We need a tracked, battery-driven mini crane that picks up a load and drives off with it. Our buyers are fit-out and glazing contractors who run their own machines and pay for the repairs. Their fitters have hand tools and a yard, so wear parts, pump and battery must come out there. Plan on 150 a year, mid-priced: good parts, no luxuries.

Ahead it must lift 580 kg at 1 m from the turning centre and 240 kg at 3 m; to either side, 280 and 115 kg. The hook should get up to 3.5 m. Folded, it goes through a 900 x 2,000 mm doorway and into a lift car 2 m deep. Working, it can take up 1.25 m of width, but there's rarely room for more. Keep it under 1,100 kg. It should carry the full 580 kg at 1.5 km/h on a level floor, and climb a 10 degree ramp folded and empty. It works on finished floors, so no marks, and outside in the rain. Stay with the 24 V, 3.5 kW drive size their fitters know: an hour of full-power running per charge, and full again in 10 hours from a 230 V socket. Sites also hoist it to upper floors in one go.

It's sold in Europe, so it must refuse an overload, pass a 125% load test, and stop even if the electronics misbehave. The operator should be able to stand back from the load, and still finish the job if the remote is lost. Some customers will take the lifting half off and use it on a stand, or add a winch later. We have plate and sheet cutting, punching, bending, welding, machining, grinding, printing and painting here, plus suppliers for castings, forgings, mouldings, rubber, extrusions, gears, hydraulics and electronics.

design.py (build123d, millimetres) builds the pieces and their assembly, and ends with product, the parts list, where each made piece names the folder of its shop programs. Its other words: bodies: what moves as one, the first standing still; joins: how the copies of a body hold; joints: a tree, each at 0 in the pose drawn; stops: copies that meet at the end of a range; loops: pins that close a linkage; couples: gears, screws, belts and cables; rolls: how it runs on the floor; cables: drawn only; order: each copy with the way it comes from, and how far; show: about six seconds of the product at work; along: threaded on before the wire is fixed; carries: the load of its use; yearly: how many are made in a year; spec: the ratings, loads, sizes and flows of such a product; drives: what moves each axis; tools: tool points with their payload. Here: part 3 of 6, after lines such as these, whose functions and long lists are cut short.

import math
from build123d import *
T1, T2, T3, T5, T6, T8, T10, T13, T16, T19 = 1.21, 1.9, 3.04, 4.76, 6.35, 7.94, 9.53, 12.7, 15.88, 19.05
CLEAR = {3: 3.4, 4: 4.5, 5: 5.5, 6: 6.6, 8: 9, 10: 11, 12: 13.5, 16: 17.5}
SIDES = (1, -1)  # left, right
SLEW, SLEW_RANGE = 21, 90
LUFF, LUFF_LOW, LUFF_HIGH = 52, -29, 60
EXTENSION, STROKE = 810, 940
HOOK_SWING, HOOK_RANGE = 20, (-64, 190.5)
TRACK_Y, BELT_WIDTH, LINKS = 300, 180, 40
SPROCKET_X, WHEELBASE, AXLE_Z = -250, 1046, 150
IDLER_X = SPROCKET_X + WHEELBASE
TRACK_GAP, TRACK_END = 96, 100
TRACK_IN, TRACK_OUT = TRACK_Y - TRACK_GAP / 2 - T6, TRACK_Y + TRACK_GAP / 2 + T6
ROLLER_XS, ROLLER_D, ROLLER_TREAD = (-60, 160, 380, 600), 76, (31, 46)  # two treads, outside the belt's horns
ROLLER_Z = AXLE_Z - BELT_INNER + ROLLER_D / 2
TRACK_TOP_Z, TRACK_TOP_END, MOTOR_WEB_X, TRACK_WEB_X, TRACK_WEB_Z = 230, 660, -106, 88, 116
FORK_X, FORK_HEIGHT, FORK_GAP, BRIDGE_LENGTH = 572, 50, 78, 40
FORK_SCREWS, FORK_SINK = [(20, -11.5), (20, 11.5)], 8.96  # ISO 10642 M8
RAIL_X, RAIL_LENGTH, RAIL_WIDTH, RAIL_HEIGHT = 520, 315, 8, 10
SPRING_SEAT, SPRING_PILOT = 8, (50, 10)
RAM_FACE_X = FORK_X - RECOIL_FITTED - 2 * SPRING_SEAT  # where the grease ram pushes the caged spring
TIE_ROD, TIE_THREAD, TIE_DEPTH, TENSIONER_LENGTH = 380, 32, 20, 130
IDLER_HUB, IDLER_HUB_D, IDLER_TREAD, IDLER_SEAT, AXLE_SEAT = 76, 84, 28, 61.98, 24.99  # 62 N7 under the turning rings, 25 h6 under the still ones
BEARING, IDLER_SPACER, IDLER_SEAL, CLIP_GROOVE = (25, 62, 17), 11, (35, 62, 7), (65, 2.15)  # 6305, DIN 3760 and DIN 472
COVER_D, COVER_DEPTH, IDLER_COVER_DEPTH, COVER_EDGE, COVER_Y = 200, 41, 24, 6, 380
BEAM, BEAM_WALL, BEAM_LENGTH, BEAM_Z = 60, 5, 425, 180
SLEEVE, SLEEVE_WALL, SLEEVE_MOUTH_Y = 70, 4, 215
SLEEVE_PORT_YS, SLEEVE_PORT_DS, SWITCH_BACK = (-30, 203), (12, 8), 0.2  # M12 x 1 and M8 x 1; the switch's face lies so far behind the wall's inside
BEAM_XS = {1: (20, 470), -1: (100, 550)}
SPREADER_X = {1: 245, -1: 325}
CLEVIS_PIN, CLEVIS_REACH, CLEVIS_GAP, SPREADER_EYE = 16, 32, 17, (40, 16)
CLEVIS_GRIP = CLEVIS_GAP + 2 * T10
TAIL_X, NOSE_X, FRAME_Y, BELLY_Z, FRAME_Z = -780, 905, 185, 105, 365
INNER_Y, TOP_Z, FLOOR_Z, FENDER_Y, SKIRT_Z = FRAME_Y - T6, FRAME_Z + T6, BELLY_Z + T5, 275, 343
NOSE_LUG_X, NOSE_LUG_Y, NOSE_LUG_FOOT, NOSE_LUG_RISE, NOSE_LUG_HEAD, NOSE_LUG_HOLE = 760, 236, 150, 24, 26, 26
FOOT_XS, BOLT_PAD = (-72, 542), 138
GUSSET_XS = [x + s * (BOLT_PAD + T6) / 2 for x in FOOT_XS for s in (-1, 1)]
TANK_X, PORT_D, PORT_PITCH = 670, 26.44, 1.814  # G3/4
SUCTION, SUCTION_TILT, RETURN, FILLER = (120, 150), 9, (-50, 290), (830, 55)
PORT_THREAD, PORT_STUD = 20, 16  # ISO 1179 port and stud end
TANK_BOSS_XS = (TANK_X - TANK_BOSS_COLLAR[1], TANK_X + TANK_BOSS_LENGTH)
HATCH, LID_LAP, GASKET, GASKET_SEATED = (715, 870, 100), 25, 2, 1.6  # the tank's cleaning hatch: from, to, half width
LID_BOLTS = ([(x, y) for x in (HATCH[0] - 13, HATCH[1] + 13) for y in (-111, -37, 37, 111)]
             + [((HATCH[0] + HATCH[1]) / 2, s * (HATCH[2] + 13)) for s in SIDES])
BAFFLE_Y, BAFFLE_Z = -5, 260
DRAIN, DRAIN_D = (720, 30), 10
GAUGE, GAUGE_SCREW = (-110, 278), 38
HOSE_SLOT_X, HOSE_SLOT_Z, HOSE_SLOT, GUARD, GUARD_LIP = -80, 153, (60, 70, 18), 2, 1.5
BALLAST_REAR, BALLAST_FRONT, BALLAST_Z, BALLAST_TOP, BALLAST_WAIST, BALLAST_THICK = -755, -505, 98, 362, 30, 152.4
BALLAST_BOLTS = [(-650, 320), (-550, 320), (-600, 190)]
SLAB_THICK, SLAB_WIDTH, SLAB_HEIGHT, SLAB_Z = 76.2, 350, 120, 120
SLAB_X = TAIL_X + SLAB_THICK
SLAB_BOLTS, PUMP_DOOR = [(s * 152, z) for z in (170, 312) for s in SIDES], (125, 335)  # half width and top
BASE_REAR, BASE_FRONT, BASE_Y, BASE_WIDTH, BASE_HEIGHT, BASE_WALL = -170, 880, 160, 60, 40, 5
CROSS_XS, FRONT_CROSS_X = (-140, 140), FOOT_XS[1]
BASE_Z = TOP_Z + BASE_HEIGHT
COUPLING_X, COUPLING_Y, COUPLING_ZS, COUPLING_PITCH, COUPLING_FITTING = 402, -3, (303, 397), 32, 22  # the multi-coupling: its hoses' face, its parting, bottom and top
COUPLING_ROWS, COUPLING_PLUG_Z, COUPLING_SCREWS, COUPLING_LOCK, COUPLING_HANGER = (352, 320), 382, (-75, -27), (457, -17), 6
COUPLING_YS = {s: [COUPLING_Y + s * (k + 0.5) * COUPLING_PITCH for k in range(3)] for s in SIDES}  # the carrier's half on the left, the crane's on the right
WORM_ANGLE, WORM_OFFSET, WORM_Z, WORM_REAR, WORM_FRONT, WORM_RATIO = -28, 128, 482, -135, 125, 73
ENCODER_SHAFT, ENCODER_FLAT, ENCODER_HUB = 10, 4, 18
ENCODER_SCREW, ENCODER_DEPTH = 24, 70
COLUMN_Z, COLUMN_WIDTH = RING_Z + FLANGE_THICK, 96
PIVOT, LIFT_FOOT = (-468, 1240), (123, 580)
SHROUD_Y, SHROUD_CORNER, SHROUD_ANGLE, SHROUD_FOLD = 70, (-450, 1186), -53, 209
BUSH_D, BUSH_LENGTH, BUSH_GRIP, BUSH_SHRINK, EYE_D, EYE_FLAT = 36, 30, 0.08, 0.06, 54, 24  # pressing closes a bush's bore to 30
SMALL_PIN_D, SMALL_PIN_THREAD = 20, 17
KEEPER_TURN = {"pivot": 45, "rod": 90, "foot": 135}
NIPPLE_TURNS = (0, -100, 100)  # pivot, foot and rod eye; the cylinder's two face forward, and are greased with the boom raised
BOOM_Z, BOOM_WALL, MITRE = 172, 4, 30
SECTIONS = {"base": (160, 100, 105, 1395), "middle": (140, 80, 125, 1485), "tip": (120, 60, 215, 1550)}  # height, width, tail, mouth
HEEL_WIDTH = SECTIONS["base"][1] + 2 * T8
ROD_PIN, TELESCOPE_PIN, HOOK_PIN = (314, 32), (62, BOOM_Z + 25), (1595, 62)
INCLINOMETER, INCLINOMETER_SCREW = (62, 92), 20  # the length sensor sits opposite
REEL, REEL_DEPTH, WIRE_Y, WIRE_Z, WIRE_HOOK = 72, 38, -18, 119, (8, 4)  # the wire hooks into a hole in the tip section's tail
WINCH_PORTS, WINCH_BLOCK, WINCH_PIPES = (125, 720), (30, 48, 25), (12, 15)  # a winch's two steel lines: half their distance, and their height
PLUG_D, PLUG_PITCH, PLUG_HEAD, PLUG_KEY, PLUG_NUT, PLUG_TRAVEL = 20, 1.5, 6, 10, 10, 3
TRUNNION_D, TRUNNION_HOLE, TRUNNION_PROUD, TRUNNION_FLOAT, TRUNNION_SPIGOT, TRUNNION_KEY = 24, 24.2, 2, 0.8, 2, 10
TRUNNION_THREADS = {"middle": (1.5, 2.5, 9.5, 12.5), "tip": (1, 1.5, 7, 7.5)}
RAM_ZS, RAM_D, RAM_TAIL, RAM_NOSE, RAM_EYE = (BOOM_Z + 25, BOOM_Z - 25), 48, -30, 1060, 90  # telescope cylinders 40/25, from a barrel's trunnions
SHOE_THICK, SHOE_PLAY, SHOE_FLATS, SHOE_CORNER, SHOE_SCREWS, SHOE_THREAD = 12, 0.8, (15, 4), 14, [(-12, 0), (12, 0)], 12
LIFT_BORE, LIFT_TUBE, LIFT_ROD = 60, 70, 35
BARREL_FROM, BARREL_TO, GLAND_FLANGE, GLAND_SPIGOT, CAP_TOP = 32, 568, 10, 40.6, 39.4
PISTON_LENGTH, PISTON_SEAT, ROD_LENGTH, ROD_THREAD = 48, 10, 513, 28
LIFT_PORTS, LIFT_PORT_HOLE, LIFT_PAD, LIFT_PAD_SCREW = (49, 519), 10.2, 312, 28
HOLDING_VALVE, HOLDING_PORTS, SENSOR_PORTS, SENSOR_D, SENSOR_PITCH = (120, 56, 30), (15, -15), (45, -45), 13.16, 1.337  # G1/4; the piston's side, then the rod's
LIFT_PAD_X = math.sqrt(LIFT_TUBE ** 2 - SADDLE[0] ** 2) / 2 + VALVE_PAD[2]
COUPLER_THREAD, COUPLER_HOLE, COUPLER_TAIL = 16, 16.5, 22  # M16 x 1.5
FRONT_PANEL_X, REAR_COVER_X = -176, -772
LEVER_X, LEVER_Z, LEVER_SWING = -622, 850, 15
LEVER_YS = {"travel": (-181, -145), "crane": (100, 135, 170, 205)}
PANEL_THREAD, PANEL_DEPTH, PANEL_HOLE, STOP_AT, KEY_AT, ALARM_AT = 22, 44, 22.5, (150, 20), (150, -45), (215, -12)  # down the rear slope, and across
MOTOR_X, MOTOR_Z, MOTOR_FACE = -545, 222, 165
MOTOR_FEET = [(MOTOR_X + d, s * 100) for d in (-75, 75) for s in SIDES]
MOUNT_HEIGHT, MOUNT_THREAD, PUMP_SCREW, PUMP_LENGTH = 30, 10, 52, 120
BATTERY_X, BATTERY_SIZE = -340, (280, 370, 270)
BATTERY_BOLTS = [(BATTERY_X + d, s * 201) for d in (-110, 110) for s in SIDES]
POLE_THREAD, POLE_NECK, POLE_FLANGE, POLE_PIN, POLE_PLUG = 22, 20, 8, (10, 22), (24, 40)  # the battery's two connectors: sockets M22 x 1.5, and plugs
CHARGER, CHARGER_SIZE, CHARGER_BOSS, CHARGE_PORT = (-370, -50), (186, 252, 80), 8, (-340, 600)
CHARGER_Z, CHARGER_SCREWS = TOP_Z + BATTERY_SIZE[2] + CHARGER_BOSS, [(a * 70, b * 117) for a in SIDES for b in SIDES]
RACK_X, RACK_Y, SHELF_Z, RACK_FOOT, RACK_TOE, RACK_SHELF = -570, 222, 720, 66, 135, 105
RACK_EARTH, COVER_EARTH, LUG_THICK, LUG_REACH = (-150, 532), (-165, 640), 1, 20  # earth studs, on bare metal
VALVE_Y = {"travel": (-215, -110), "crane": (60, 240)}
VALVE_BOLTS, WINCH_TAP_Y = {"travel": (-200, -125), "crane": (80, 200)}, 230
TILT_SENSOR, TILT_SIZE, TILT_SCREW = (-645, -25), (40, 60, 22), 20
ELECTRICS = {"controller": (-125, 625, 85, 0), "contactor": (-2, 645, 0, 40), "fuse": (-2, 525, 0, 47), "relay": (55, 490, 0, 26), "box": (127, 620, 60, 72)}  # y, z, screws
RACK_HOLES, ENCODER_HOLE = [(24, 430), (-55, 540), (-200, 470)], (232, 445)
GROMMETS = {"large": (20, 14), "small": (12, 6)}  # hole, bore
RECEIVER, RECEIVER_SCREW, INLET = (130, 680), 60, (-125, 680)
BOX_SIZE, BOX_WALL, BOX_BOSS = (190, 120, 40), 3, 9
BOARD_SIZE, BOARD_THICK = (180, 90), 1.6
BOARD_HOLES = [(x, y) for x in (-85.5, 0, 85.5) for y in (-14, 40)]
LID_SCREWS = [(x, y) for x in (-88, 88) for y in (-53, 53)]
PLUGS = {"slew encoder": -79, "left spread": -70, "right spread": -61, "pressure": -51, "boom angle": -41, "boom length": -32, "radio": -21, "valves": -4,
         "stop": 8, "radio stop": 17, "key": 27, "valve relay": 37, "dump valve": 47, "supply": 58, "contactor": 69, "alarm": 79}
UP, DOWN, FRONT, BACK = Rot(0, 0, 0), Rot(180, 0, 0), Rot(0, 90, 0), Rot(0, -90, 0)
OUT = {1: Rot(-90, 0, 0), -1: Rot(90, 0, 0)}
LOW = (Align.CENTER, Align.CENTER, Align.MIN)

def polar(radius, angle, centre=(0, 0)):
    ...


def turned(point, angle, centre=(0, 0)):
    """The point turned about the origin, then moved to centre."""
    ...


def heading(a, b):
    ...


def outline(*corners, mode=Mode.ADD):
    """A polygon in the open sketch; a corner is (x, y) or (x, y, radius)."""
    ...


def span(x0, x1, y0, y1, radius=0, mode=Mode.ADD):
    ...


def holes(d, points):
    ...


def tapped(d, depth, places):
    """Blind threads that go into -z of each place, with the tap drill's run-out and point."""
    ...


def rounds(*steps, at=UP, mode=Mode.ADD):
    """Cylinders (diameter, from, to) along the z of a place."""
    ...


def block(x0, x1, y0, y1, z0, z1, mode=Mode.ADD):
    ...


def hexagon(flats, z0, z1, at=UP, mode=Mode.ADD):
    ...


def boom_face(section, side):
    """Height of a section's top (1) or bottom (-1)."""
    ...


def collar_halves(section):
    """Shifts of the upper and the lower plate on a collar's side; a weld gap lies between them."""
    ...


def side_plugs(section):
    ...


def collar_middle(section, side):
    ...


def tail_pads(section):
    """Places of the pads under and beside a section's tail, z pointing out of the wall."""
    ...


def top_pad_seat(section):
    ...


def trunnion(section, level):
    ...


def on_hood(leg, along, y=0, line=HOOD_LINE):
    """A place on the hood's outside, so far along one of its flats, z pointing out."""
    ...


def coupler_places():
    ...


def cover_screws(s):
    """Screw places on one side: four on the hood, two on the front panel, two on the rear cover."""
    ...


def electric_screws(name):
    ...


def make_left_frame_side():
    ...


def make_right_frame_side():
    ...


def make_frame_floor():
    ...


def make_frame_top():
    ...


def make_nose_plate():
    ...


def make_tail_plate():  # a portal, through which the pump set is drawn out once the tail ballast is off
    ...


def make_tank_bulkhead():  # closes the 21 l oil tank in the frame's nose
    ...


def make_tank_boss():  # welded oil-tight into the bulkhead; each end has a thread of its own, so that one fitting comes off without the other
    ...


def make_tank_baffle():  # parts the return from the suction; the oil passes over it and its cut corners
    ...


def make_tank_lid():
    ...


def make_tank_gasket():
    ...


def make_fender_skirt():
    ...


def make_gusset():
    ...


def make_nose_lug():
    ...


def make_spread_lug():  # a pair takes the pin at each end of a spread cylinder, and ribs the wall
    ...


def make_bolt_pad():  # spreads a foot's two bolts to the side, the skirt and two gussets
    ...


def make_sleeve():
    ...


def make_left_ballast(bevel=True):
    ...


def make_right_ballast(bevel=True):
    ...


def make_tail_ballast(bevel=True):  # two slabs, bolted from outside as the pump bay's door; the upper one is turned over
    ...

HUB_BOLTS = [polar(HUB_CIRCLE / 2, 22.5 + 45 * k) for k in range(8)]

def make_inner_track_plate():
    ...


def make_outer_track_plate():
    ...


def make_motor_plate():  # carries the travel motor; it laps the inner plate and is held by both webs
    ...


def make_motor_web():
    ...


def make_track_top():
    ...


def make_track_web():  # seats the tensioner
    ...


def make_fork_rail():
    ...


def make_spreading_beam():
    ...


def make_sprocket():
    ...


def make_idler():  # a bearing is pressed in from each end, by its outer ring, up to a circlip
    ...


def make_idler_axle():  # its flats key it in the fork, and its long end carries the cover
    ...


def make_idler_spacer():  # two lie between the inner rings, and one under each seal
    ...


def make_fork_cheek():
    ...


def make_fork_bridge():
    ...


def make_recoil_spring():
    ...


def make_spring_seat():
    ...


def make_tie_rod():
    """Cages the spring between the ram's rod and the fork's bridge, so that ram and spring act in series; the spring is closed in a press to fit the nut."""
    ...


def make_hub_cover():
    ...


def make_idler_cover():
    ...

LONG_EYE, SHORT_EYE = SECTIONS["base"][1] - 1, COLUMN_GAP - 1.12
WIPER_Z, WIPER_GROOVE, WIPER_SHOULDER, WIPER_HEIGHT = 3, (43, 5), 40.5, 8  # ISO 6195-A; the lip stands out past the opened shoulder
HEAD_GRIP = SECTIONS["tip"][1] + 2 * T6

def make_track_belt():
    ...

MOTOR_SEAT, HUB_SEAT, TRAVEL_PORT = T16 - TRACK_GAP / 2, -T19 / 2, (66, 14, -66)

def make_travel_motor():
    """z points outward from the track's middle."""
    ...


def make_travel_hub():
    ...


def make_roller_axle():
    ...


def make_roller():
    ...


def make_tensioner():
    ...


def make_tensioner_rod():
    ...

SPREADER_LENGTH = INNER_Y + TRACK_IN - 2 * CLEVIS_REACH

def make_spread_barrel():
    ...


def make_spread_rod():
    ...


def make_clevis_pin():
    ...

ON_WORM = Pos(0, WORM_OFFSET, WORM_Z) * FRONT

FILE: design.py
def make_slew_encoder():
    """z runs back from the worm's free end, -x is up."""
    with BuildPart() as part:
        rounds((66, 0, 24))
        with BuildSketch(Plane.XY.offset(24)):
            span(-88, 14, -62, 33, 8)
        extrude(amount=ENCODER_DEPTH - 24)
        with Locations(*[(0, s * ENCODER_SCREW) for s in SIDES]):
            Hole(CLEAR[6] / 2)
        rounds((18.1, 0, ENCODER_HUB + 2), (24.4, 7.8, 14.2), mode=Mode.SUBTRACT)
    return part.part


def make_encoder_hub():
    """The encoder's hollow shaft, which the flat on the worm's end drives."""
    with BuildPart() as part:
        with BuildSketch(Plane.XY.offset(1)):
            Circle(9)
            with BuildSketch(mode=Mode.SUBTRACT):
                Circle(ENCODER_SHAFT / 2 + 0.02)
                span(-10, 10, -10, -ENCODER_FLAT - 0.02, mode=Mode.SUBTRACT)
        extrude(amount=ENCODER_HUB)
        with BuildSketch(Plane.XY.offset(8)):
            Circle(12)
            holes(14, [(0, 0)])
        extrude(amount=6)
    return part.part


def fitting(place, length):
    """A hose fitting that stands on a place."""
    hexagon(19, 0, 8, place)
    rounds((13, 8, length), at=place)
    hexagon(17, length - 12, length - 2, place)


def holding_port(x):
    return Pos(x, HOLDING_VALVE[1] / 2, HOLDING_VALVE[2] / 2) * OUT[1]


def make_holding_valve():
    length, width, height = HOLDING_VALVE
    with BuildPart() as part:
        Box(length, width, height, align=LOW)
        for s, x in zip(SIDES, HOLDING_PORTS):
            hexagon(19, 0, 8, Pos(0, s * width / 4, height))  # the two cartridges, with their setting screws
            rounds((10, 8, 14), at=Pos(0, s * width / 4, height))
            fitting(Pos(s * length / 2, 0, 12) * Rot(0, 90 * s, 0), 22)
            fitting(holding_port(x), 22)
            rounds((CLEAR[8], 0, 12), (14, 12, height), at=Pos(s * LIFT_PAD_SCREW, 0), mode=Mode.SUBTRACT)
        for x in SENSOR_PORTS:  # each is open to its side of the cylinder, behind the cartridge
            rounds((SENSOR_D, -15, 0), at=holding_port(x), mode=Mode.SUBTRACT)
    return part.part


def make_pressure_sensor():
    with BuildPart() as part:
        rounds((SENSOR_D, -12, 0), (18, 8, 45))
        hexagon(19, 0, 8)
    return part.part


def inside(section):
    return SECTIONS[section][1] - 2 * BOOM_WALL


def trunnion_seat(section):
    """Half the distance between the shoulders of two trunnion pins."""
    return inside(section) / 2 - TRUNNION_FLOAT - TRUNNION_SPIGOT


def trunnion_holes(section):
    seat = trunnion_seat(section)
    for s in SIDES:
        rounds((TRUNNION_D, seat, seat + TRUNNION_SPIGOT), (20, seat - TRUNNION_THREADS[section][3], seat), at=OUT[s], mode=Mode.SUBTRACT)


ON_NOSE = Pos(RAM_NOSE, 0, 0) * Location(Plane.YZ)


def ram_barrel(section):
    """Telescope cylinder along x from its trunnion block, which floats between the walls of the section that it pushes; the rod's seal lies ahead of the block."""
    half = inside(section) / 2 - TRUNNION_FLOAT
    with BuildPart() as part:
        rounds((RAM_D, RAM_TAIL, RAM_NOSE), at=FRONT)
        block(RAM_TAIL, 20, -half, half, -RAM_D / 2, RAM_D / 2)
        rounds((25.08, RAM_TAIL, 40), (40, 40, 80 + STROKE), at=FRONT, mode=Mode.SUBTRACT)
        trunnion_holes(section)
        tapped(6, SHOE_THREAD, [ON_NOSE * Pos(*p) for p in SHOE_SCREWS])
    return part.part


def make_first_ram_barrel():
    return ram_barrel("middle")


def make_second_ram_barrel():
    return ram_barrel("tip")


def ram_rod(first):
    """Along x from its eye; oil is fed through the rod."""
    piston, half = RAM_EYE + 40 + STROKE, inside("base") / 2 - 1 if first else inside("middle") / 2 - TRUNNION_FLOAT
    with BuildPart() as part:
        rounds((25, 0, piston), (39.92, piston, piston + 40), at=FRONT)
        rounds((34, -half, half), at=OUT[1])
        if first:
            block(-17, 22, -30, 30, -55, -12)  # holding valve
            rounds((SMALL_PIN_D + 0.02, -half, half), at=OUT[1], mode=Mode.SUBTRACT)
        else:
            block(0, 50, -20, 20, -20, 20)  # holding valve
            trunnion_holes("middle")
    return part.part


def make_first_ram_rod():
    return ram_rod(True)


def make_second_ram_rod():
    return ram_rod(False)


HOOK_DROP = 122


def make_hook_yoke():
    with BuildPart() as part:
        rounds((48, -29, 29), at=OUT[1])
        with BuildSketch(Plane.XZ):
            outline((0, -18), (27, -18, 4), (27, -66, 14), (0, -66))
        revolve(axis=Axis.Z)
        rounds((SMALL_PIN_D + 0.1, -30, 30), at=OUT[1], mode=Mode.SUBTRACT)
        rounds((20.1, -66, -50), (30.4, -50.1, -37.8), mode=Mode.SUBTRACT)
    return part.part


def make_hook():
    centre = (0, -HOOK_DROP)
    with BuildPart() as part:
        with BuildLine(Plane.XZ) as path:
            shank = Line((0, -50), (0, -79.5))
            neck = JernArc(shank @ 1, shank % 1, 20, -65)
            JernArc(neck @ 1, neck % 1, 27, 275)
        with BuildSketch(Plane.XY.offset(-50)):
            Circle(10)
        sweep(path=path.line)
        rounds((30, -50, -38))
        with BuildSketch(Plane.XZ):
            outline((5, -76), (8, -74), polar(25, 28, centre), polar(22, 28, centre))  # latch
        extrude(amount=3, both=True)
    return part.part


def make_inclinometer():
    with BuildPart() as part:
        with BuildSketch():
            RectangleRounded(30, 56, 5)
        extrude(amount=20)
        tapped(6, 11, [Pos(0, s * INCLINOMETER_SCREW) * DOWN for s in SIDES])
    return part.part


def make_length_sensor():
    """z points in from the right heel plate, and -y up."""
    with BuildPart() as part:
        with BuildSketch():
            RectangleRounded(REEL, REEL, 5)
        extrude(amount=REEL_DEPTH)
        rounds((8, REEL / 2, REEL / 2 + 6), at=Pos(0, INCLINOMETER[1] - WIRE_Z, SECTIONS["base"][1] / 2 + WIRE_Y) * FRONT)
        tapped(6, 11, [Pos(0, s * INCLINOMETER_SCREW) * DOWN for s in SIDES])
    return part.part


def make_tilt_sensor():
    width, length, height = TILT_SIZE
    with BuildPart() as part:
        with BuildSketch():
            RectangleRounded(width, length, 5)
        extrude(amount=height)
        with Locations(*[(0, s * TILT_SCREW, height) for s in SIDES]):
            CounterBoreHole(CLEAR[6] / 2, 5.5, height - 5)
    return part.part


def make_winch_port_block():
    with BuildPart() as part:
        Box(*WINCH_BLOCK, align=LOW)
        for s in SIDES:
            hexagon(17, 0, 6, Pos(-WINCH_BLOCK[0] / 2, s * WINCH_PIPES[0], WINCH_PIPES[1]) * BACK)  # plugs
    return part.part


def coupling_half(s):
    """A block with six hose fittings and the plug's cable gland on its rear face."""
    block(COUPLING_X, FRONT_CROSS_X - BASE_WIDTH / 2, *sorted((COUPLING_Y, COUPLING_Y + s * 3 * COUPLING_PITCH)), *COUPLING_ZS)
    for y in COUPLING_YS[s]:
        for z in COUPLING_ROWS:
            fitting(Pos(COUPLING_X, y, z) * BACK, COUPLING_FITTING)
    rounds((26, 0, COUPLING_FITTING), at=Pos(COUPLING_X, COUPLING_YS[s][1], COUPLING_PLUG_Z) * BACK)


def make_crane_coupling():
    """The crane's half, which hangs on the base's front cross beam."""
    (low, high), wall, ys = COUPLING_ZS, FRONT_CROSS_X - BASE_WIDTH / 2, (COUPLING_SCREWS[0] - 15, COUPLING_SCREWS[1] + 15)
    with BuildPart() as part:
        coupling_half(-1)
        block(wall - 12, wall, *ys, high, BASE_Z)
        block(wall - 12, FRONT_CROSS_X + 15, *ys, BASE_Z, BASE_Z + COUPLING_HANGER)
        rounds((10, low - 5, high + 5), at=Pos(*COUPLING_LOCK))  # locking pins
        for y in COUPLING_SCREWS:
            rounds((CLEAR[8], 0, COUPLING_HANGER), at=Pos(FRONT_CROSS_X, y, BASE_Z), mode=Mode.SUBTRACT)
    return part.part


def make_carrier_coupling():
    """The carrier's half; its lever turns two cam plates, which draw the other half home by its locking pins."""
    (low, high), (x, y) = COUPLING_ZS, COUPLING_LOCK
    with BuildPart() as part:
        coupling_half(1)
        for z in (low - 4, high):
            block(x - 12, x + 12, y - 12, COUPLING_Y + 40, z, z + 4)
        rounds((10.1, low - 4, high + 4), at=Pos(x, y), mode=Mode.SUBTRACT)
        block(x - 10, x + 10, COUPLING_Y + 24, COUPLING_Y + 32, high, high + 28)
        rounds((14, COUPLING_X - 30, x), at=Pos(0, COUPLING_Y + 28, high + 26) * FRONT)
    return part.part


def make_level_gauge():
    with BuildPart() as part:
        with BuildSketch():
            RectangleRounded(32, 106, 6)
        extrude(amount=14)
        with Locations(*[(0, s * GAUGE_SCREW, 14) for s in SIDES]):
            CounterBoreHole(CLEAR[10] / 2, 9.5, 6)
    return part.part


def make_banjo_screw():
    """Lets the oil into the level gauge."""
    with BuildPart() as part:
        add(cap_screw(10, 16))
        rounds((4, -16, 0), mode=Mode.SUBTRACT)
        rounds((2.5, -6, 6), at=Pos(0, 0, -4) * FRONT, mode=Mode.SUBTRACT)
    return part.part


def make_drain_plug():
    with BuildPart() as part:
        rounds((14, 0, 4), (DRAIN_D, -7, 0))
        hexagon(5, -1, 4, mode=Mode.SUBTRACT)
    return part.part


def make_suction_elbow():
    """Its hose tail points along -y."""
    with BuildPart() as part:
        rounds((PORT_D, -PORT_STUD, 0), (30, 10, 40))
        hexagon(32, 0, 10)
        rounds((20, 0, 45), at=Pos(0, 0, 25) * OUT[-1])
    return part.part


def make_suction_strainer():
    with BuildPart() as part:
        hexagon(32, 0, 14)
        rounds((PORT_D, -PORT_STUD, 0), (50, 14, 109))
        rounds((18, -PORT_STUD, 16), (44, 16, 106), mode=Mode.SUBTRACT)
    return part.part


def make_return_pipe():
    """It leads the oil below the surface, along +x."""
    with BuildPart() as part:
        hexagon(32, 0, 20)
        rounds((PORT_D, -PORT_STUD, 0), (28, 20, 52))
        rounds((22, 0, 140), at=Pos(0, 0, 38) * FRONT)
        rounds((18, -PORT_STUD, 47), mode=Mode.SUBTRACT)
        rounds((18, 0, 140), at=Pos(0, 0, 38) * FRONT, mode=Mode.SUBTRACT)
    return part.part


def make_return_filter():
    with BuildPart() as part:
        rounds((PORT_D, -PORT_STUD, 0), (76, 14, 120))
        hexagon(32, 0, 14)
        fitting(Pos(0, 0, 120), 22)
    return part.part


def make_filler_breather():
    with BuildPart() as part:
        rounds((PORT_D, -12, 0), (56, 10, 45))
        hexagon(32, 0, 10)
    return part.part


def make_motor_mount():
    with BuildPart() as part:
        rounds((40, 0, MOUNT_HEIGHT))
        rounds((8, 0, MOUNT_THREAD), (8, MOUNT_HEIGHT - MOUNT_THREAD, MOUNT_HEIGHT), mode=Mode.SUBTRACT)
    return part.part


def make_pump_motor():
    foot = FLOOR_Z + MOUNT_HEIGHT - MOTOR_Z
    with BuildPart() as part:
        rounds((160, -115, 135), (128, 135, MOTOR_FACE), at=FRONT)
        block(-95, 95, -118, 118, foot, foot + 8)
        block(-80, 80, -45, 45, foot, -50)
        block(-110, -50, -45, 35, 60, 100)
        for x, y in MOTOR_FEET:
            rounds((CLEAR[8], foot, foot + 8), at=Pos(x - MOTOR_X, y), mode=Mode.SUBTRACT)
        rounds((50.1, MOTOR_FACE - 8, MOTOR_FACE), at=FRONT, mode=Mode.SUBTRACT)
        block(MOTOR_FACE - 20, MOTOR_FACE, -4.05, 4.05, -10, 10, Mode.SUBTRACT)  # slot in the shaft's end
        tapped(8, 16, [Pos(MOTOR_FACE, s * PUMP_SCREW) * FRONT for s in SIDES])
    return part.part


def make_gear_pump():
    with BuildPart() as part:
        rounds((50, -6, 0), at=FRONT)
        block(-18, 0, -4, 4, -9, 9)  # drive tang
        with BuildSketch(Plane.YZ):
            RectangleRounded(128, 70, 20)
            holes(CLEAR[8], [(s * PUMP_SCREW, 0) for s in SIDES])
        extrude(amount=12)
        with BuildSketch(Plane.YZ.offset(12)):
            RectangleRounded(78, 96, 16)
        extrude(amount=PUMP_LENGTH - 12)
        block(72, PUMP_LENGTH - 8, -20, 20, 48, 56)  # unloading valve
        hexagon(32, PUMP_LENGTH, PUMP_LENGTH + 12, Pos(0, 0, -22) * FRONT)
        hexagon(24, 40, 58, Pos(55, -22))
    return part.part


CHARGER_BOSSES = [Pos(CHARGER[0] - BATTERY_X + x, CHARGER[1] + y, CHARGER_Z - TOP_Z) for x, y in CHARGER_SCREWS]
POLES = [Pos(-BATTERY_SIZE[0] / 2, y, z - TOP_Z) * BACK for y, z in RACK_HOLES[:2]]  # plus, minus


def make_battery():
    length, width, height = BATTERY_SIZE
    with BuildPart() as part:
        with BuildSketch():
            RectangleRounded(length, width, 8)
        extrude(amount=height)
        with BuildSketch():
            RectangleRounded(length - 20, width + 62, 8)
            holes(CLEAR[8], [(x - BATTERY_X, y) for x, y in BATTERY_BOLTS])
        extrude(amount=5)
        for place in POLES:
            rounds((POLE_THREAD, -POLE_NECK - 4, 0), at=place, mode=Mode.SUBTRACT)
        rounds((20, width / 2, width / 2 + 8), at=Pos(CHARGE_PORT[0] - BATTERY_X, 0, CHARGE_PORT[1] - TOP_Z) * OUT[-1])
        for place in CHARGER_BOSSES:
            rounds((16, -CHARGER_BOSS, 0), at=place)
        tapped(6, 14, CHARGER_BOSSES)
    return part.part


def make_supply_socket():
    with BuildPart() as part:
        rounds((POLE_THREAD, -POLE_NECK, 0))
        hexagon(27, 0, POLE_FLANGE)
        rounds((POLE_PIN[0] + 0.05, POLE_FLANGE - POLE_PIN[1] - 1, POLE_FLANGE), mode=Mode.SUBTRACT)
    return part.part


def make_supply_plug():
    with BuildPart() as part:
        rounds((POLE_PIN[0], -POLE_PIN[1], 0), (POLE_PLUG[0], 0, POLE_PLUG[1] - 10), (16, 0, POLE_PLUG[1]))
    return part.part


VALVE_DEPTH, VALVE_HEIGHT, VALVE_PORT_ZS, TANK_LINK = 32, 100, (795, 755), (LEVER_X - 20, 775)


def valve_bank(name):
    y0, y1 = VALVE_Y[name]
    pivot = LEVER_Z - SHELF_Z
    with BuildPart() as part:
        block(-VALVE_DEPTH, VALVE_DEPTH, y0, y1, 0, VALVE_HEIGHT)
        for y in LEVER_YS[name]:
            block(-16, 16, y - 14, y + 14, VALVE_HEIGHT, pivot + 14)
            block(-VALVE_DEPTH - 38, -VALVE_DEPTH, y - 15, y + 15, 20, 85)  # proportional solenoids
            rounds((20, 85, VALVE_HEIGHT), at=Pos(-VALVE_DEPTH - 19, y))  # the spool's position sensor
            for z in VALVE_PORT_ZS:
                hexagon(19, VALVE_DEPTH, VALVE_DEPTH + 8, Pos(0, y, z - SHELF_Z) * FRONT)
            rounds((18.1, -5.1, 5.1), at=Pos(0, y, pivot) * OUT[1], mode=Mode.SUBTRACT)
            for swing in (-LEVER_SWING, 0, LEVER_SWING):
                with Locations(Pos(0, y, pivot) * Rot(0, swing, 0)):
                    Box(8, 10.2, 30, align=LOW, mode=Mode.SUBTRACT)
        inner = min(y0, y1, key=abs)
        for z in VALVE_PORT_ZS:
            if name == "crane":
                hexagon(17, VALVE_DEPTH, VALVE_DEPTH + 8, Pos(0, WINCH_TAP_Y, z - SHELF_Z) * FRONT)
            hexagon(22, 0, 8, Pos(0, inner, z - SHELF_Z) * OUT[1 if inner < 0 else -1])
        hexagon(19, 0, 8, Pos(TANK_LINK[0] - LEVER_X, inner, TANK_LINK[1] - SHELF_Z) * OUT[1 if inner < 0 else -1])
        tapped(8, 16, [Pos(0, y) * DOWN for y in VALVE_BOLTS[name]])
    return part.part


def make_travel_valve():
    return valve_bank("travel")


def make_crane_valve():
    return valve_bank("crane")


def make_lever():
    with BuildPart() as part:
        rounds((18, -5, 5), at=OUT[1])
        rounds((8, 0, 200))
        with BuildSketch(Plane.XZ):
            outline((0, 195), (7, 195), (9, 232, 6), (0, 232))
        revolve(axis=Axis.Z)
    return part.part


def cased(name, width, height, depth):
    """An electric unit on a foot plate, screwed to the rack."""
    y, z, across, high = ELECTRICS[name]
    with BuildPart() as part:
        with BuildSketch():
            RectangleRounded(max(width, 2 * across + 18), max(height, 2 * high + 18), 4)
            holes(CLEAR[6], [(y - a, b - z) for a, b in electric_screws(name)])
        extrude(amount=5)
        with BuildSketch():
            RectangleRounded(width, height, 5)
        extrude(amount=depth)
    return part.part


def make_motor_controller():
    return cased("controller", 150, 130, 65)


def make_charger():
    width, length, height = CHARGER_SIZE
    with BuildPart() as part:
        with BuildSketch():
            RectangleRounded(width, length, 8)
            holes(CLEAR[6], CHARGER_SCREWS)
        extrude(amount=5)
        Box(width, length - 36, 48, align=LOW)
        with GridLocations(15, 0, 13, 1):
            Box(3, length - 36, height, align=LOW)  # fins
    return part.part


def make_contactor():
    return cased("contactor", 50, 60, 60)

def make_main_fuse():
    return cased("fuse", 32, 72, 58)


def make_valve_relay():
    return cased("relay", 30, 30, 35)


PLUG_Z = BOX_BOSS + BOARD_THICK + 3.5


def make_control_box():
    width, height, depth = BOX_SIZE
    y, z, across, high = ELECTRICS["box"]
    with BuildPart() as part:
        with BuildSketch():
            RectangleRounded(width, height, 6)
        extrude(amount=depth)
        with BuildSketch():
            with Locations(*[(s * across, 0) for s in SIDES]):
                RectangleRounded(20, 2 * high + 18, 4)
            holes(CLEAR[6], [(y - a, b - z) for a, b in electric_screws("box")])
        extrude(amount=3)
        with BuildSketch(Plane.XY.offset(BOX_WALL)):
            Rectangle(width - 2 * BOX_WALL, height - 2 * BOX_WALL)
            with Locations(*LID_SCREWS):
                Rectangle(11, 11, mode=Mode.SUBTRACT)
        extrude(amount=depth, mode=Mode.SUBTRACT)
        for point in BOARD_HOLES:
            rounds((7, 0, BOX_BOSS), at=Pos(*point))
            rounds((3, 2, BOX_BOSS), at=Pos(*point), mode=Mode.SUBTRACT)
        tapped(4, 12, [Pos(*point, depth) for point in LID_SCREWS])
        for x in PLUGS.values():
            rounds((6, height / 2 - 4, height), at=Pos(x, 0, PLUG_Z) * OUT[-1], mode=Mode.SUBTRACT)
    return part.part


def make_control_box_lid():
    with BuildPart() as part:
        with BuildSketch():
            RectangleRounded(*BOX_SIZE[:2], 6)
            holes(CLEAR[4], LID_SCREWS)
        extrude(amount=BOX_WALL)
    return part.part


def make_radio_receiver():
    with BuildPart() as part:
        with BuildSketch():
            RectangleRounded(2 * RECEIVER_SCREW + 20, 70, 8)
        extrude(amount=24)
        tapped(6, 12, [Pos(s * RECEIVER_SCREW, 0) * DOWN for s in SIDES])
    return part.part


def panel_unit(*head):
    """A panel unit with an M22 x 1.5 neck."""
    with BuildPart() as part:
        rounds((30, 0, 5), *head, (PANEL_THREAD, -12, 0), (19, -PANEL_DEPTH, -12))
    return part.part


def make_stop_button():
    return panel_unit((20, 5, 18), (40, 18, 30))


def make_key_switch():
    return panel_unit((22, 5, 16), (8, 16, 30))


def make_alarm():
    return panel_unit((26, 5, 16))


def make_mains_inlet():
    return panel_unit((28, 5, 18))


def make_coupler():
    with BuildPart() as part:
        rounds((COUPLER_THREAD, -COUPLER_TAIL, 0), (16, 8, 44), (26, 56, 88), (20, 88, 105))
        hexagon(22, 0, 8)
        hexagon(22, 44, 56)
    return part.part


def make_coupler_nut():
    with BuildPart() as part:
        hexagon(22, 0, 6)
        Hole(COUPLER_THREAD / 2)
    return part.part


def make_earth_lug():
    """A crimped ring terminal, its barrel toward +x."""
    with BuildPart() as part:
        rounds((12, 0, LUG_THICK))
        block(0, 12, -2.5, 2.5, 0, LUG_THICK)
        rounds((5, 10, LUG_REACH), at=Pos(0, 0, 2.6) * FRONT)
        Hole(3.2)
    return part.part


def make_panel_nut():
    with BuildPart() as part:
        hexagon(27, 0, 6)
        Hole(PANEL_THREAD / 2)
    return part.part


def grommet(size, sheet):
    hole, bore = GROMMETS[size]
    with BuildPart() as part:
        rounds((hole + 2, -1.5, 0), (hole, 0, sheet), (hole + 2, sheet, sheet + 1.5))
        Hole(bore / 2)
    return part.part


def edge_guard(slot, plate):
    """Rubber channel round a hose opening."""
    length, width, radius = slot
    with BuildPart() as part:
        for grow, z0, z1 in ((GUARD_LIP, -GUARD_LIP, 0), (0, 0, plate), (GUARD_LIP, plate, plate + GUARD_LIP)):
            with BuildSketch(Plane.XY.offset(z0)):
                RectangleRounded(length + 2 * grow, width + 2 * grow, radius + grow)
                RectangleRounded(length - 2 * GUARD, width - 2 * GUARD, radius - GUARD, mode=Mode.SUBTRACT)
            extrude(amount=z1 - z0)
    return part.part


def make_spread_switch():
    """A shielded switch, made to sit flush in steel; it closes once the beam's end has passed."""
    with BuildPart() as part:
        rounds((SLEEVE_PORT_DS[0], SWITCH_BACK - SLEEVE_WALL, 35))
        hexagon(17, 0, 4)
    return part.part


def grease_nipple(d):
    with BuildPart() as part:
        rounds((d, -3.6, 0), (4.5, 3, 7), (6.5, 7, 10))
        hexagon(d + 1, 0, 3)
    return part.part


# ---------------------------------------------------------------- standard parts

HEX_HEAD = {6: (10, 4), 8: (13, 5.3), 10: (16, 6.4), 12: (18, 7.5), 16: (24, 10)}
SOCKET = {3: 2.5, 4: 3, 6: 5, 8: 6, 10: 8, 12: 10, 16: 14}


def hex_bolt(d, length):
    with BuildPart() as part:
        hexagon(HEX_HEAD[d][0], 0, HEX_HEAD[d][1])
        rounds((d, -length, 0))
    return part.part


def cap_screw(d, length):
    with BuildPart() as part:
        rounds(({3: 5.5, 4: 7, 6: 10, 8: 13, 10: 16, 12: 18, 16: 24}[d], 0, d), (d, -length, 0))
        hexagon(SOCKET[d], 0.45 * d, d, mode=Mode.SUBTRACT)
    return part.part


def button_screw(d, length):
    with BuildPart() as part:
        with BuildSketch(Plane.XZ):
            with BuildLine():
                Polyline((0.35 * d, 0.55 * d), (0, 0.55 * d), (0, -length), (d / 2, -length), (d / 2, 0), (0.875 * d, 0), (0.875 * d, 0.08 * d))
                RadiusArc((0.35 * d, 0.55 * d), (0.875 * d, 0.08 * d), d)
            make_face()
        revolve(axis=Axis.Z)
        hexagon({6: 4, 8: 5, 10: 6}[d], 0.2 * d, d, mode=Mode.SUBTRACT)
    return part.part


def countersunk_screw(d, length):
    with BuildPart() as part:
        with BuildSketch(Plane.XZ):
            outline((0, 0), (0, -length), (d / 2, -length), (d / 2, -0.62 * d), (1.12 * d, 0))
        revolve(axis=Axis.Z)
        hexagon({5: 3, 6: 4, 8: 5}[d], -0.4 * d, 0, mode=Mode.SUBTRACT)
    return part.part


def lock_nut(d):
    flats, height, top = {6: (10, 5.2, 7), 12: (18, 10.8, 14.4), 16: (24, 14.8, 19.6)}[d]
    with BuildPart() as part:
        hexagon(flats, 0, height)
        rounds((0.94 * flats, height, top))
        Hole(d / 2)
    return part.part


def ring(bore, outside, height):
    with BuildPart() as part:
        rounds((outside, 0, height))
        Hole(bore / 2)
    return part.part


def open_ring(bore, outside, height, gap):
    with BuildPart() as part:
        add(ring(bore, outside, height))
        block(0, outside, -gap / 2, gap / 2, 0, height, Mode.SUBTRACT)
    return part.part


def make_rod_wiper():
    """Its heel snaps into the gland's groove, and its lip leans out on to the rod."""
    rod, heel, top = LIFT_ROD / 2, WIPER_GROOVE[0] / 2 + 0.2, WIPER_GROOVE[1] - 0.2
    with BuildPart() as part:
        with BuildSketch(Plane.XZ):
            outline((rod + 0.5, 0), (heel, 0), (heel, top), (WIPER_SHOULDER / 2 - 0.3, top), (rod + 0.5, WIPER_HEIGHT), (rod - 0.3, WIPER_HEIGHT), (rod + 0.5, top))
        revolve(axis=Axis.Z)
    return part.part


def make_plug_nut():
    with BuildPart() as part:
        hexagon(30, 0, PLUG_NUT)
        Hole(PLUG_D / 2)
    return part.part


def o_ring(bore):
    with BuildPart() as part:
        Torus(bore / 2 + 1.5, 1.5)
    return part.part


# ---------------------------------------------------------------- places

CARRIER = Rot(0, 0, -90)
WORM = CARRIER * Rot(0, 0, WORM_ANGLE)
COLUMN = CARRIER * Rot(0, 0, SLEW)
BOOM = COLUMN * Pos(PIVOT[0], 0, PIVOT[1]) * Rot(0, -LUFF, 0)
MIDDLE = BOOM * Pos(EXTENSION, 0, 0)
TIP = MIDDLE * Pos(EXTENSION, 0, 0)
HOOK = TIP * Pos(HOOK_PIN[0], 0, HOOK_PIN[1]) * Rot(0, LUFF - HOOK_SWING, 0)
LIFT_HEAD = turned(ROD_PIN, LUFF, PIVOT)
BARREL = COLUMN * Pos(LIFT_FOOT[0], 0, LIFT_FOOT[1]) * Rot(0, 90 - heading(LIFT_FOOT, LIFT_HEAD), 0)
ROD = BARREL * Pos(0, 0, math.dist(LIFT_FOOT, LIFT_HEAD))
GLAND = BARREL * Pos(0, 0, BARREL_TO)
PISTON = ROD * Pos(0, 0, PISTON_SEAT - PISTON_LENGTH - ROD_LENGTH - EYE_FLAT)
SLEW_MOTOR = WORM * ON_WORM * Pos(0, 0, WORM_FRONT)
ENCODER = WORM * ON_WORM * Pos(0, 0, WORM_REAR) * DOWN
SECTION_AT = {"base": BOOM, "middle": MIDDLE, "tip": TIP}
EYES = [(COLUMN * Pos(PIVOT[0], 0, PIVOT[1]) * Rot(0, 180, 0) * OUT[1], LONG_EYE), (BARREL * FRONT * OUT[1], SHORT_EYE), (ROD * BACK * OUT[1], LONG_EYE)]
PIN_NIPPLES = [place * Rot(0, 0, turn) * FRONT * Pos(0, 0, EYE_D / 2) for (place, _), turn in zip(EYES, NIPPLE_TURNS)]
ACROSS = Location(Plane.YZ)
REARWARD = Location(Plane((0, 0, 0), x_dir=(0, -1, 0), z_dir=(-1, 0, 0)))


def at(x, y, z):
    return CARRIER * Pos(x, y, z)


def upright(s, y, t):
    """For a plate drawn in side view, whose inner face lies y to one side."""
    return Pos(0, s * (y + t / 2) + t / 2, 0) * OUT[-1]


def outward(frame, s, point, y):
    """At a point of the side view, y to one side, z pointing outward."""
    return frame * Pos(point[0], s * y, point[1]) * OUT[s]


def inward(frame, s, point, y):
    return frame * Pos(point[0], s * y, point[1]) * OUT[-s]


def sloping(frame, line):
    return frame * Pos(line[0][0], 0, line[0][1]) * Rot(0, -heading(*line), 0)


def wheel(s, x, z=AXLE_Z):
    return outward(CARRIER, s, (x, z), TRACK_Y)


def fork_cheek(s, side):
    return at(FORK_X, s * TRACK_Y + side * FORK_GAP / 2, AXLE_Z) * OUT[side]


def spreader(s):
    return at(SPREADER_X[s], s * (CLEVIS_REACH - INNER_Y), BEAM_Z) * Rot(0, 0, 90 - 90 * s) * OUT[1]


def spread_lugs(s, y, toward):
    """The pair that stands on a wall at y."""
    return [at(SPREADER_X[s] + side * (CLEVIS_GAP + T10) / 2, y, BEAM_Z) * Rot(0, 0, 90 * toward) * OUT[-1] for side in SIDES]


def sleeve(s, x):
    return at(x, 0, BEAM_Z) * Rot(0, 0, 90 - 90 * s)


def on_rack(y, z, depth=0):
    return at(RACK_X - T5 - depth, y, z) * REARWARD


def pin_seat(frame, point, grip, name):
    return frame * Pos(point[0], -grip / 2, point[1]) * OUT[1] * Rot(0, 0, -KEEPER_TURN[name])


def collar(section, side):
    return SECTION_AT[section] * Pos(collar_middle(section, side), 0, boom_face(section, side)) * (UP if side > 0 else DOWN)


def collar_sides(section):
    return [SECTION_AT[section] * upright(s, SECTIONS[section][1] / 2, T8) * Pos(*shift) for s in SIDES for shift in collar_halves(section)]


def plugs(section):
    half = SECTIONS[section][1] / 2 + T8
    return [*(outward(SECTION_AT[section], s, p, half) for s in SIDES for p in side_plugs(section)), collar(section, 1) * Pos(0, 0, T8)]


def shroud(s):
    return COLUMN * Pos(SHROUD_CORNER[0], s * SHROUD_Y, SHROUD_CORNER[1]) * OUT[-1] * Rot(0, 0, SHROUD_ANGLE)


def copies(piece, places):
    return [place * piece for place in places]


MAIN_PINS = [(pin_seat(BOOM, (0, 0), HEEL_WIDTH, "pivot"), HEEL_WIDTH), (pin_seat(BOOM, ROD_PIN, HEEL_WIDTH, "rod"), HEEL_WIDTH),
             (pin_seat(COLUMN, LIFT_FOOT, COLUMN_WIDTH, "foot"), COLUMN_WIDTH)]
PIN_ENDS = [outward(frame, s, point, grip / 2 + 0.3) for frame, point, grip in ((BOOM, TELESCOPE_PIN, HEEL_WIDTH), (TIP, HOOK_PIN, HEAD_GRIP)) for s in SIDES]
LIFT_VALVE = BARREL * Pos(LIFT_PAD_X, 0, LIFT_PAD) * FRONT
TAIL_PADS = [SECTION_AT[section] * place for section in ("middle", "tip") for place in tail_pads(section)]
TOP_PADS = [SECTION_AT[section] * top_pad_seat(section) for section in ("middle", "tip")]
COVER_SCREWS = [CARRIER * place for s in SIDES for place in cover_screws(s)]
COUPLERS = [CARRIER * place for place in coupler_places()]
LEVERS = [at(LEVER_X, y, LEVER_Z) for ys in LEVER_YS.values() for y in ys]
CONTROL_BOX = on_rack(*ELECTRICS["box"][:2])
PLUS_POLE, MINUS_POLE = [at(BATTERY_X, 0, TOP_Z) * place for place in POLES]
PUMP = at(MOTOR_X + MOTOR_FACE, 0, MOTOR_Z)
PANEL_UNITS = [CARRIER * on_hood(2, *STOP_AT), CARRIER * on_hood(2, *KEY_AT), at(REAR_COVER_X, *INLET) * REARWARD, CARRIER * on_hood(2, *ALARM_AT)]
EARTH_LUGS = [on_rack(*RACK_EARTH), at(REAR_COVER_X + T2, *COVER_EARTH) * ACROSS * Rot(0, 0, -90)]
CLEVIS_PINS = [spreader(s) * Pos(0, 0, z) * BACK * Pos(0, 0, CLEVIS_GRIP / 2) for z in (SPREADER_LENGTH, 0) for s in SIDES]
TRUNNIONS = [outward(SECTION_AT[name], s, trunnion(name, level), trunnion_seat(name)) for name, level in (("middle", 0), ("middle", 1), ("tip", 1)) for s in SIDES]
RAM_BARRELS = [SECTION_AT[name] * Pos(trunnion(name, level)[0], 0, RAM_ZS[level]) for level, name in enumerate(("middle", "tip"))]
IDLER_ENDS = [wheel(s, IDLER_X) * end for s in SIDES for end in (DOWN, UP)]
SUCTION_ELBOW = at(TANK_BOSS_XS[0], *SUCTION) * BACK * Rot(0, 0, -SUCTION_TILT)
LID_Z = TOP_Z + GASKET_SEATED
LENGTH_SENSOR = inward(BOOM, -1, INCLINOMETER, SECTIONS["base"][1] / 2)
WINCH_BLOCKS = [BOOM * Pos(WINCH_PORTS[0], 0, boom_face("base", 1)), outward(BOOM, 1, (WINCH_PORTS[1], BOOM_Z - 30), SECTIONS["base"][1] / 2) * Rot(0, 0, 180)]
WASHER = (10.5, 30, 2.5)

if __name__ == "__main__":
    assembly = Compound(children=[
        at(0, 0, BELLY_Z) * make_frame_floor(),  # Frame floor-1
        CARRIER * upright(1, INNER_Y, T6) * make_left_frame_side(),  # Left frame side-1
        CARRIER * upright(-1, INNER_Y, T6) * make_right_frame_side(),  # Right frame side-1
        at(SLAB_X, 0, 0) * ACROSS * make_tail_plate(),  # Tail plate-1
        at(TANK_X, 0, 0) * ACROSS * make_tank_bulkhead(),  # Tank bulkhead-1
        *copies(make_tank_boss(), [at(TANK_X, *p) * FRONT for p in (SUCTION, RETURN)]),  # Tank boss
        CARRIER * upright(1, BAFFLE_Y, T3) * make_tank_baffle(),  # Tank baffle-1
        at(NOSE_X, 0, 0) * ACROSS * make_nose_plate(),  # Nose plate-1
        at(0, 0, FRAME_Z) * make_frame_top(),  # Frame top-1
        *copies(make_sleeve(), [sleeve(s, x) for s in SIDES for x in BEAM_XS[s]]),  # Sleeve
        *copies(make_gusset(), [at(x - s * T6 / 2, 0, 0) * Rot(0, 0, 90 - 90 * s) * ACROSS for s in SIDES for x in GUSSET_XS]),  # Gusset
        *copies(make_fender_skirt(), [CARRIER * upright(s, FENDER_Y - T5, T5) for s in SIDES]),  # Fender skirt
        *copies(make_bolt_pad(), [at(x, 0, FRAME_Z - T8) * Rot(0, 0, 90 - 90 * s) for s in SIDES for x in FOOT_XS]),  # Bolt pad
        *copies(make_nose_lug(), [at(NOSE_LUG_X, 0, TOP_Z) * upright(s, NOSE_LUG_Y - T13 / 2, T13) for s in SIDES]),  # Nose lug
        *copies(make_spread_lug(), [p for y, toward in ((TRACK_IN, -1), (-INNER_Y, 1)) for s in SIDES for p in spread_lugs(s, s * y, s * toward)]),  # Spread lug
        CARRIER * upright(1, FRAME_Y, BALLAST_THICK) * make_left_ballast(),  # Left ballast-1
        CARRIER * upright(-1, FRAME_Y, BALLAST_THICK) * make_right_ballast(),  # Right ballast-1
        *copies(make_tail_ballast(), [at(TAIL_X, 0, 0) * ACROSS, at(TAIL_X, 0, SLAB_Z + BALLAST_TOP) * ACROSS * Rot(0, 0, 180)]),  # Tail ballast
        *copies(hex_bolt(16, 35), [inward(CARRIER, s, p, INNER_Y) for s in SIDES for p in BALLAST_BOLTS]),  # Ballast bolt
        *copies(hex_bolt(12, 90), [at(TAIL_X, *p) * BACK for p in SLAB_BOLTS]),  # Tail bolt
        at(NOSE_X + T6, *GAUGE) * ACROSS * make_level_gauge(),  # Oil level gauge-1
        *copies(make_banjo_screw(), [at(NOSE_X + T6 + 8, GAUGE[0], GAUGE[1] + s * GAUGE_SCREW) * FRONT for s in SIDES]),  # Gauge screw
        SUCTION_ELBOW * make_suction_elbow(),  # Suction elbow-1
        at(TANK_BOSS_XS[1], *SUCTION) * FRONT * make_suction_strainer(),  # Suction strainer-1
        at(TANK_BOSS_XS[0], *RETURN) * BACK * make_return_filter(),  # Return filter-1
        at(TANK_BOSS_XS[1], *RETURN) * FRONT * make_return_pipe(),  # Return pipe-1
        at(0, 0, (TOP_Z + LID_Z - GASKET) / 2) * make_tank_gasket(),  # Tank gasket-1
        at(0, 0, LID_Z) * make_tank_lid(),  # Tank lid-1
        *copies(hex_bolt(8, 16), [at(*p, LID_Z + T6) for p in LID_BOLTS]),  # Tank lid bolt
        at(*FILLER, LID_Z + T6) * make_filler_breather(),  # Filler breather-1
        at(*DRAIN, BELLY_Z) * DOWN * make_drain_plug(),  # Drain plug-1
        *copies(edge_guard(HOSE_SLOT, T6), [outward(CARRIER, s, (HOSE_SLOT_X, HOSE_SLOT_Z), INNER_Y) for s in SIDES]),  # Frame hose grommet
        *copies(make_spread_switch(), [sleeve(s, BEAM_XS[s][0]) * Pos(0, SLEEVE_PORT_YS[0], SLEEVE / 2) for s in SIDES]),  # Spread switch
        *copies(grease_nipple(SLEEVE_PORT_DS[0]), [sleeve(s, BEAM_XS[s][1]) * Pos(0, SLEEVE_PORT_YS[0], SLEEVE / 2) for s in SIDES]),  # Inner sleeve nipple
        *copies(grease_nipple(SLEEVE_PORT_DS[1]), [sleeve(s, x) * Pos(0, SLEEVE_PORT_YS[1], SLEEVE / 2) for s in SIDES for x in BEAM_XS[s]]),  # Sleeve nipple

        *copies(make_inner_track_plate(), [CARRIER * upright(s, TRACK_IN, T6) for s in SIDES]),  # Inner track plate
        *copies(make_outer_track_plate(), [CARRIER * upright(s, TRACK_OUT - T6, T6) for s in SIDES]),  # Outer track plate
        *copies(make_track_top(), [at(0, s * TRACK_Y, TRACK_TOP_Z) for s in SIDES]),  # Track top
        *copies(make_track_web(), [at(TRACK_WEB_X, s * TRACK_Y, 0) * ACROSS for s in SIDES]),  # Track web
        *copies(make_motor_plate(), [CARRIER * upright(s, TRACK_IN + T6, T16) for s in SIDES]),  # Motor plate
        *copies(make_motor_web(), [at(MOTOR_WEB_X, s * (TRACK_Y + T16 / 2), 0) * ACROSS for s in SIDES]),  # Motor web
        *copies(make_fork_rail(), [at(RAIL_X, s * (TRACK_Y + a * (TRACK_GAP - RAIL_WIDTH) / 2), AXLE_Z + b * (FORK_HEIGHT + RAIL_HEIGHT + 1) / 2) for s in SIDES for a in SIDES for b in SIDES]),  # Fork rail
        *copies(make_spreading_beam(), [inward(CARRIER, s, (x, BEAM_Z), TRACK_IN) for s in SIDES for x in BEAM_XS[s]]),  # Spreading beam
        *copies(make_travel_motor(), [wheel(s, SPROCKET_X) for s in SIDES]),  # Travel motor
        *copies(hex_bolt(10, 25), [wheel(s, SPROCKET_X) * Pos(*p, MOTOR_SEAT - T16) * DOWN for s in SIDES for p in HUB_BOLTS]),  # Travel motor bolt
        *copies(make_travel_hub(), [wheel(s, SPROCKET_X) for s in SIDES]),  # Travel hub
        *copies(make_sprocket(), [wheel(s, SPROCKET_X) * Pos(0, 0, HUB_SEAT) for s in SIDES]),  # Sprocket
        *copies(cap_screw(10, 30), [wheel(s, SPROCKET_X) * Pos(*p, HUB_SEAT + T19) for s in SIDES for p in HUB_BOLTS]),  # Sprocket screw
        *copies(make_idler(), [wheel(s, IDLER_X) for s in SIDES]),  # Idler
        *copies(make_idler_axle(), [wheel(s, IDLER_X) for s in SIDES]),  # Idler axle
        *copies(ring(BEARING[0], 43, BEARING[2]), [end * Pos(0, 0, IDLER_SPACER) for end in IDLER_ENDS]),  # Idler bearing inner
        *copies(ring(43.1, *BEARING[1:]), [end * Pos(0, 0, IDLER_SPACER) for end in IDLER_ENDS]),  # Idler bearing outer
        *copies(open_ring(55, CLIP_GROOVE[0], 2, 10), [end * Pos(0, 0, IDLER_SPACER - 2) for end in IDLER_ENDS]),  # Idler circlip
        *copies(make_idler_spacer(), [end * Pos(0, 0, z) for end in IDLER_ENDS for z in (IDLER_SPACER / 2, (FORK_GAP - IDLER_SPACER) / 2)]),  # Idler spacer
        *copies(ring(IDLER_SEAL[0] - 0.6, IDLER_SEAL[1] + 0.2, IDLER_SEAL[2]), [end * Pos(0, 0, IDLER_HUB / 2 - IDLER_SEAL[2] - 1) for end in IDLER_ENDS]),  # Idler seal
        *copies(make_fork_cheek(), [fork_cheek(s, side) for s in SIDES for side in SIDES]),  # Fork cheek
        *copies(make_fork_bridge(), [wheel(s, FORK_X) for s in SIDES]),  # Fork bridge
        *copies(countersunk_screw(8, 20), [fork_cheek(s, side) * Pos(*p, T8) for s in SIDES for side in SIDES for p in FORK_SCREWS]),  # Fork screw
        *copies(make_tensioner(), [at(TRACK_WEB_X + T13, s * TRACK_Y, AXLE_Z) * FRONT * Rot(0, 0, 90 - 90 * s) for s in SIDES]),  # Tensioner
        *copies(make_tensioner_rod(), [at(RAM_FACE_X, s * TRACK_Y, AXLE_Z) * FRONT for s in SIDES]),  # Tensioner rod
        *copies(make_tie_rod(), [at(RAM_FACE_X - TIE_DEPTH, s * TRACK_Y, AXLE_Z) * FRONT for s in SIDES]),  # Tie rod
        *copies(make_spring_seat(), [at(x, s * TRACK_Y, AXLE_Z) * end for s in SIDES for x, end in ((RAM_FACE_X, FRONT), (FORK_X, BACK))]),  # Spring seat
        *copies(lock_nut(16), [at(FORK_X + BRIDGE_LENGTH, s * TRACK_Y, AXLE_Z) * FRONT for s in SIDES]),  # Tie rod nut
        *copies(make_recoil_spring(), [at(RAM_FACE_X + SPRING_SEAT, s * TRACK_Y, AXLE_Z) * FRONT for s in SIDES]),  # Recoil spring
        *copies(lock_nut(16), [at(TRACK_WEB_X, s * TRACK_Y, AXLE_Z) * BACK for s in SIDES]),  # Tensioner nut
        *copies(make_roller_axle(), [wheel(s, x, ROLLER_Z) for s in SIDES for x in ROLLER_XS]),  # Roller axle
        *copies(make_roller(), [wheel(s, x, ROLLER_Z) for s in SIDES for x in ROLLER_XS]),  # Roller
        *copies(button_screw(10, 20), [at(x, s * TRACK_Y + side * (TRACK_GAP / 2 + T6), ROLLER_Z) * OUT[side] for s in SIDES for side in SIDES for x in ROLLER_XS]),  # Roller screw
        *copies(make_track_belt(), [wheel(s, SPROCKET_X) for s in SIDES]),  # Track belt
        *copies(make_hub_cover(), [outward(CARRIER, s, (SPROCKET_X, AXLE_Z), COVER_Y) for s in SIDES]),  # Hub cover
        *copies(make_idler_cover(), [outward(CARRIER, s, (IDLER_X, AXLE_Z), COVER_Y) for s in SIDES]),  # Idler cover
        *copies(button_screw(10, 16), [outward(CARRIER, s, (x, AXLE_Z), COVER_Y) for s in SIDES for x in (SPROCKET_X, IDLER_X)]),  # Hub cover screw
        *copies(make_spread_barrel(), [spreader(s) for s in SIDES]),  # Spread cylinder barrel
        *copies(make_spread_rod(), [spreader(s) for s in SIDES]),  # Spread cylinder rod
        *copies(make_clevis_pin(), CLEVIS_PINS),  # Spread pin
        *copies(open_ring(12, 23, 1.3, 10), [place * Pos(0, 0, -CLEVIS_GRIP - 1.62) * Rot(0, 0, 90) for place in CLEVIS_PINS]),  # Spread pin clip
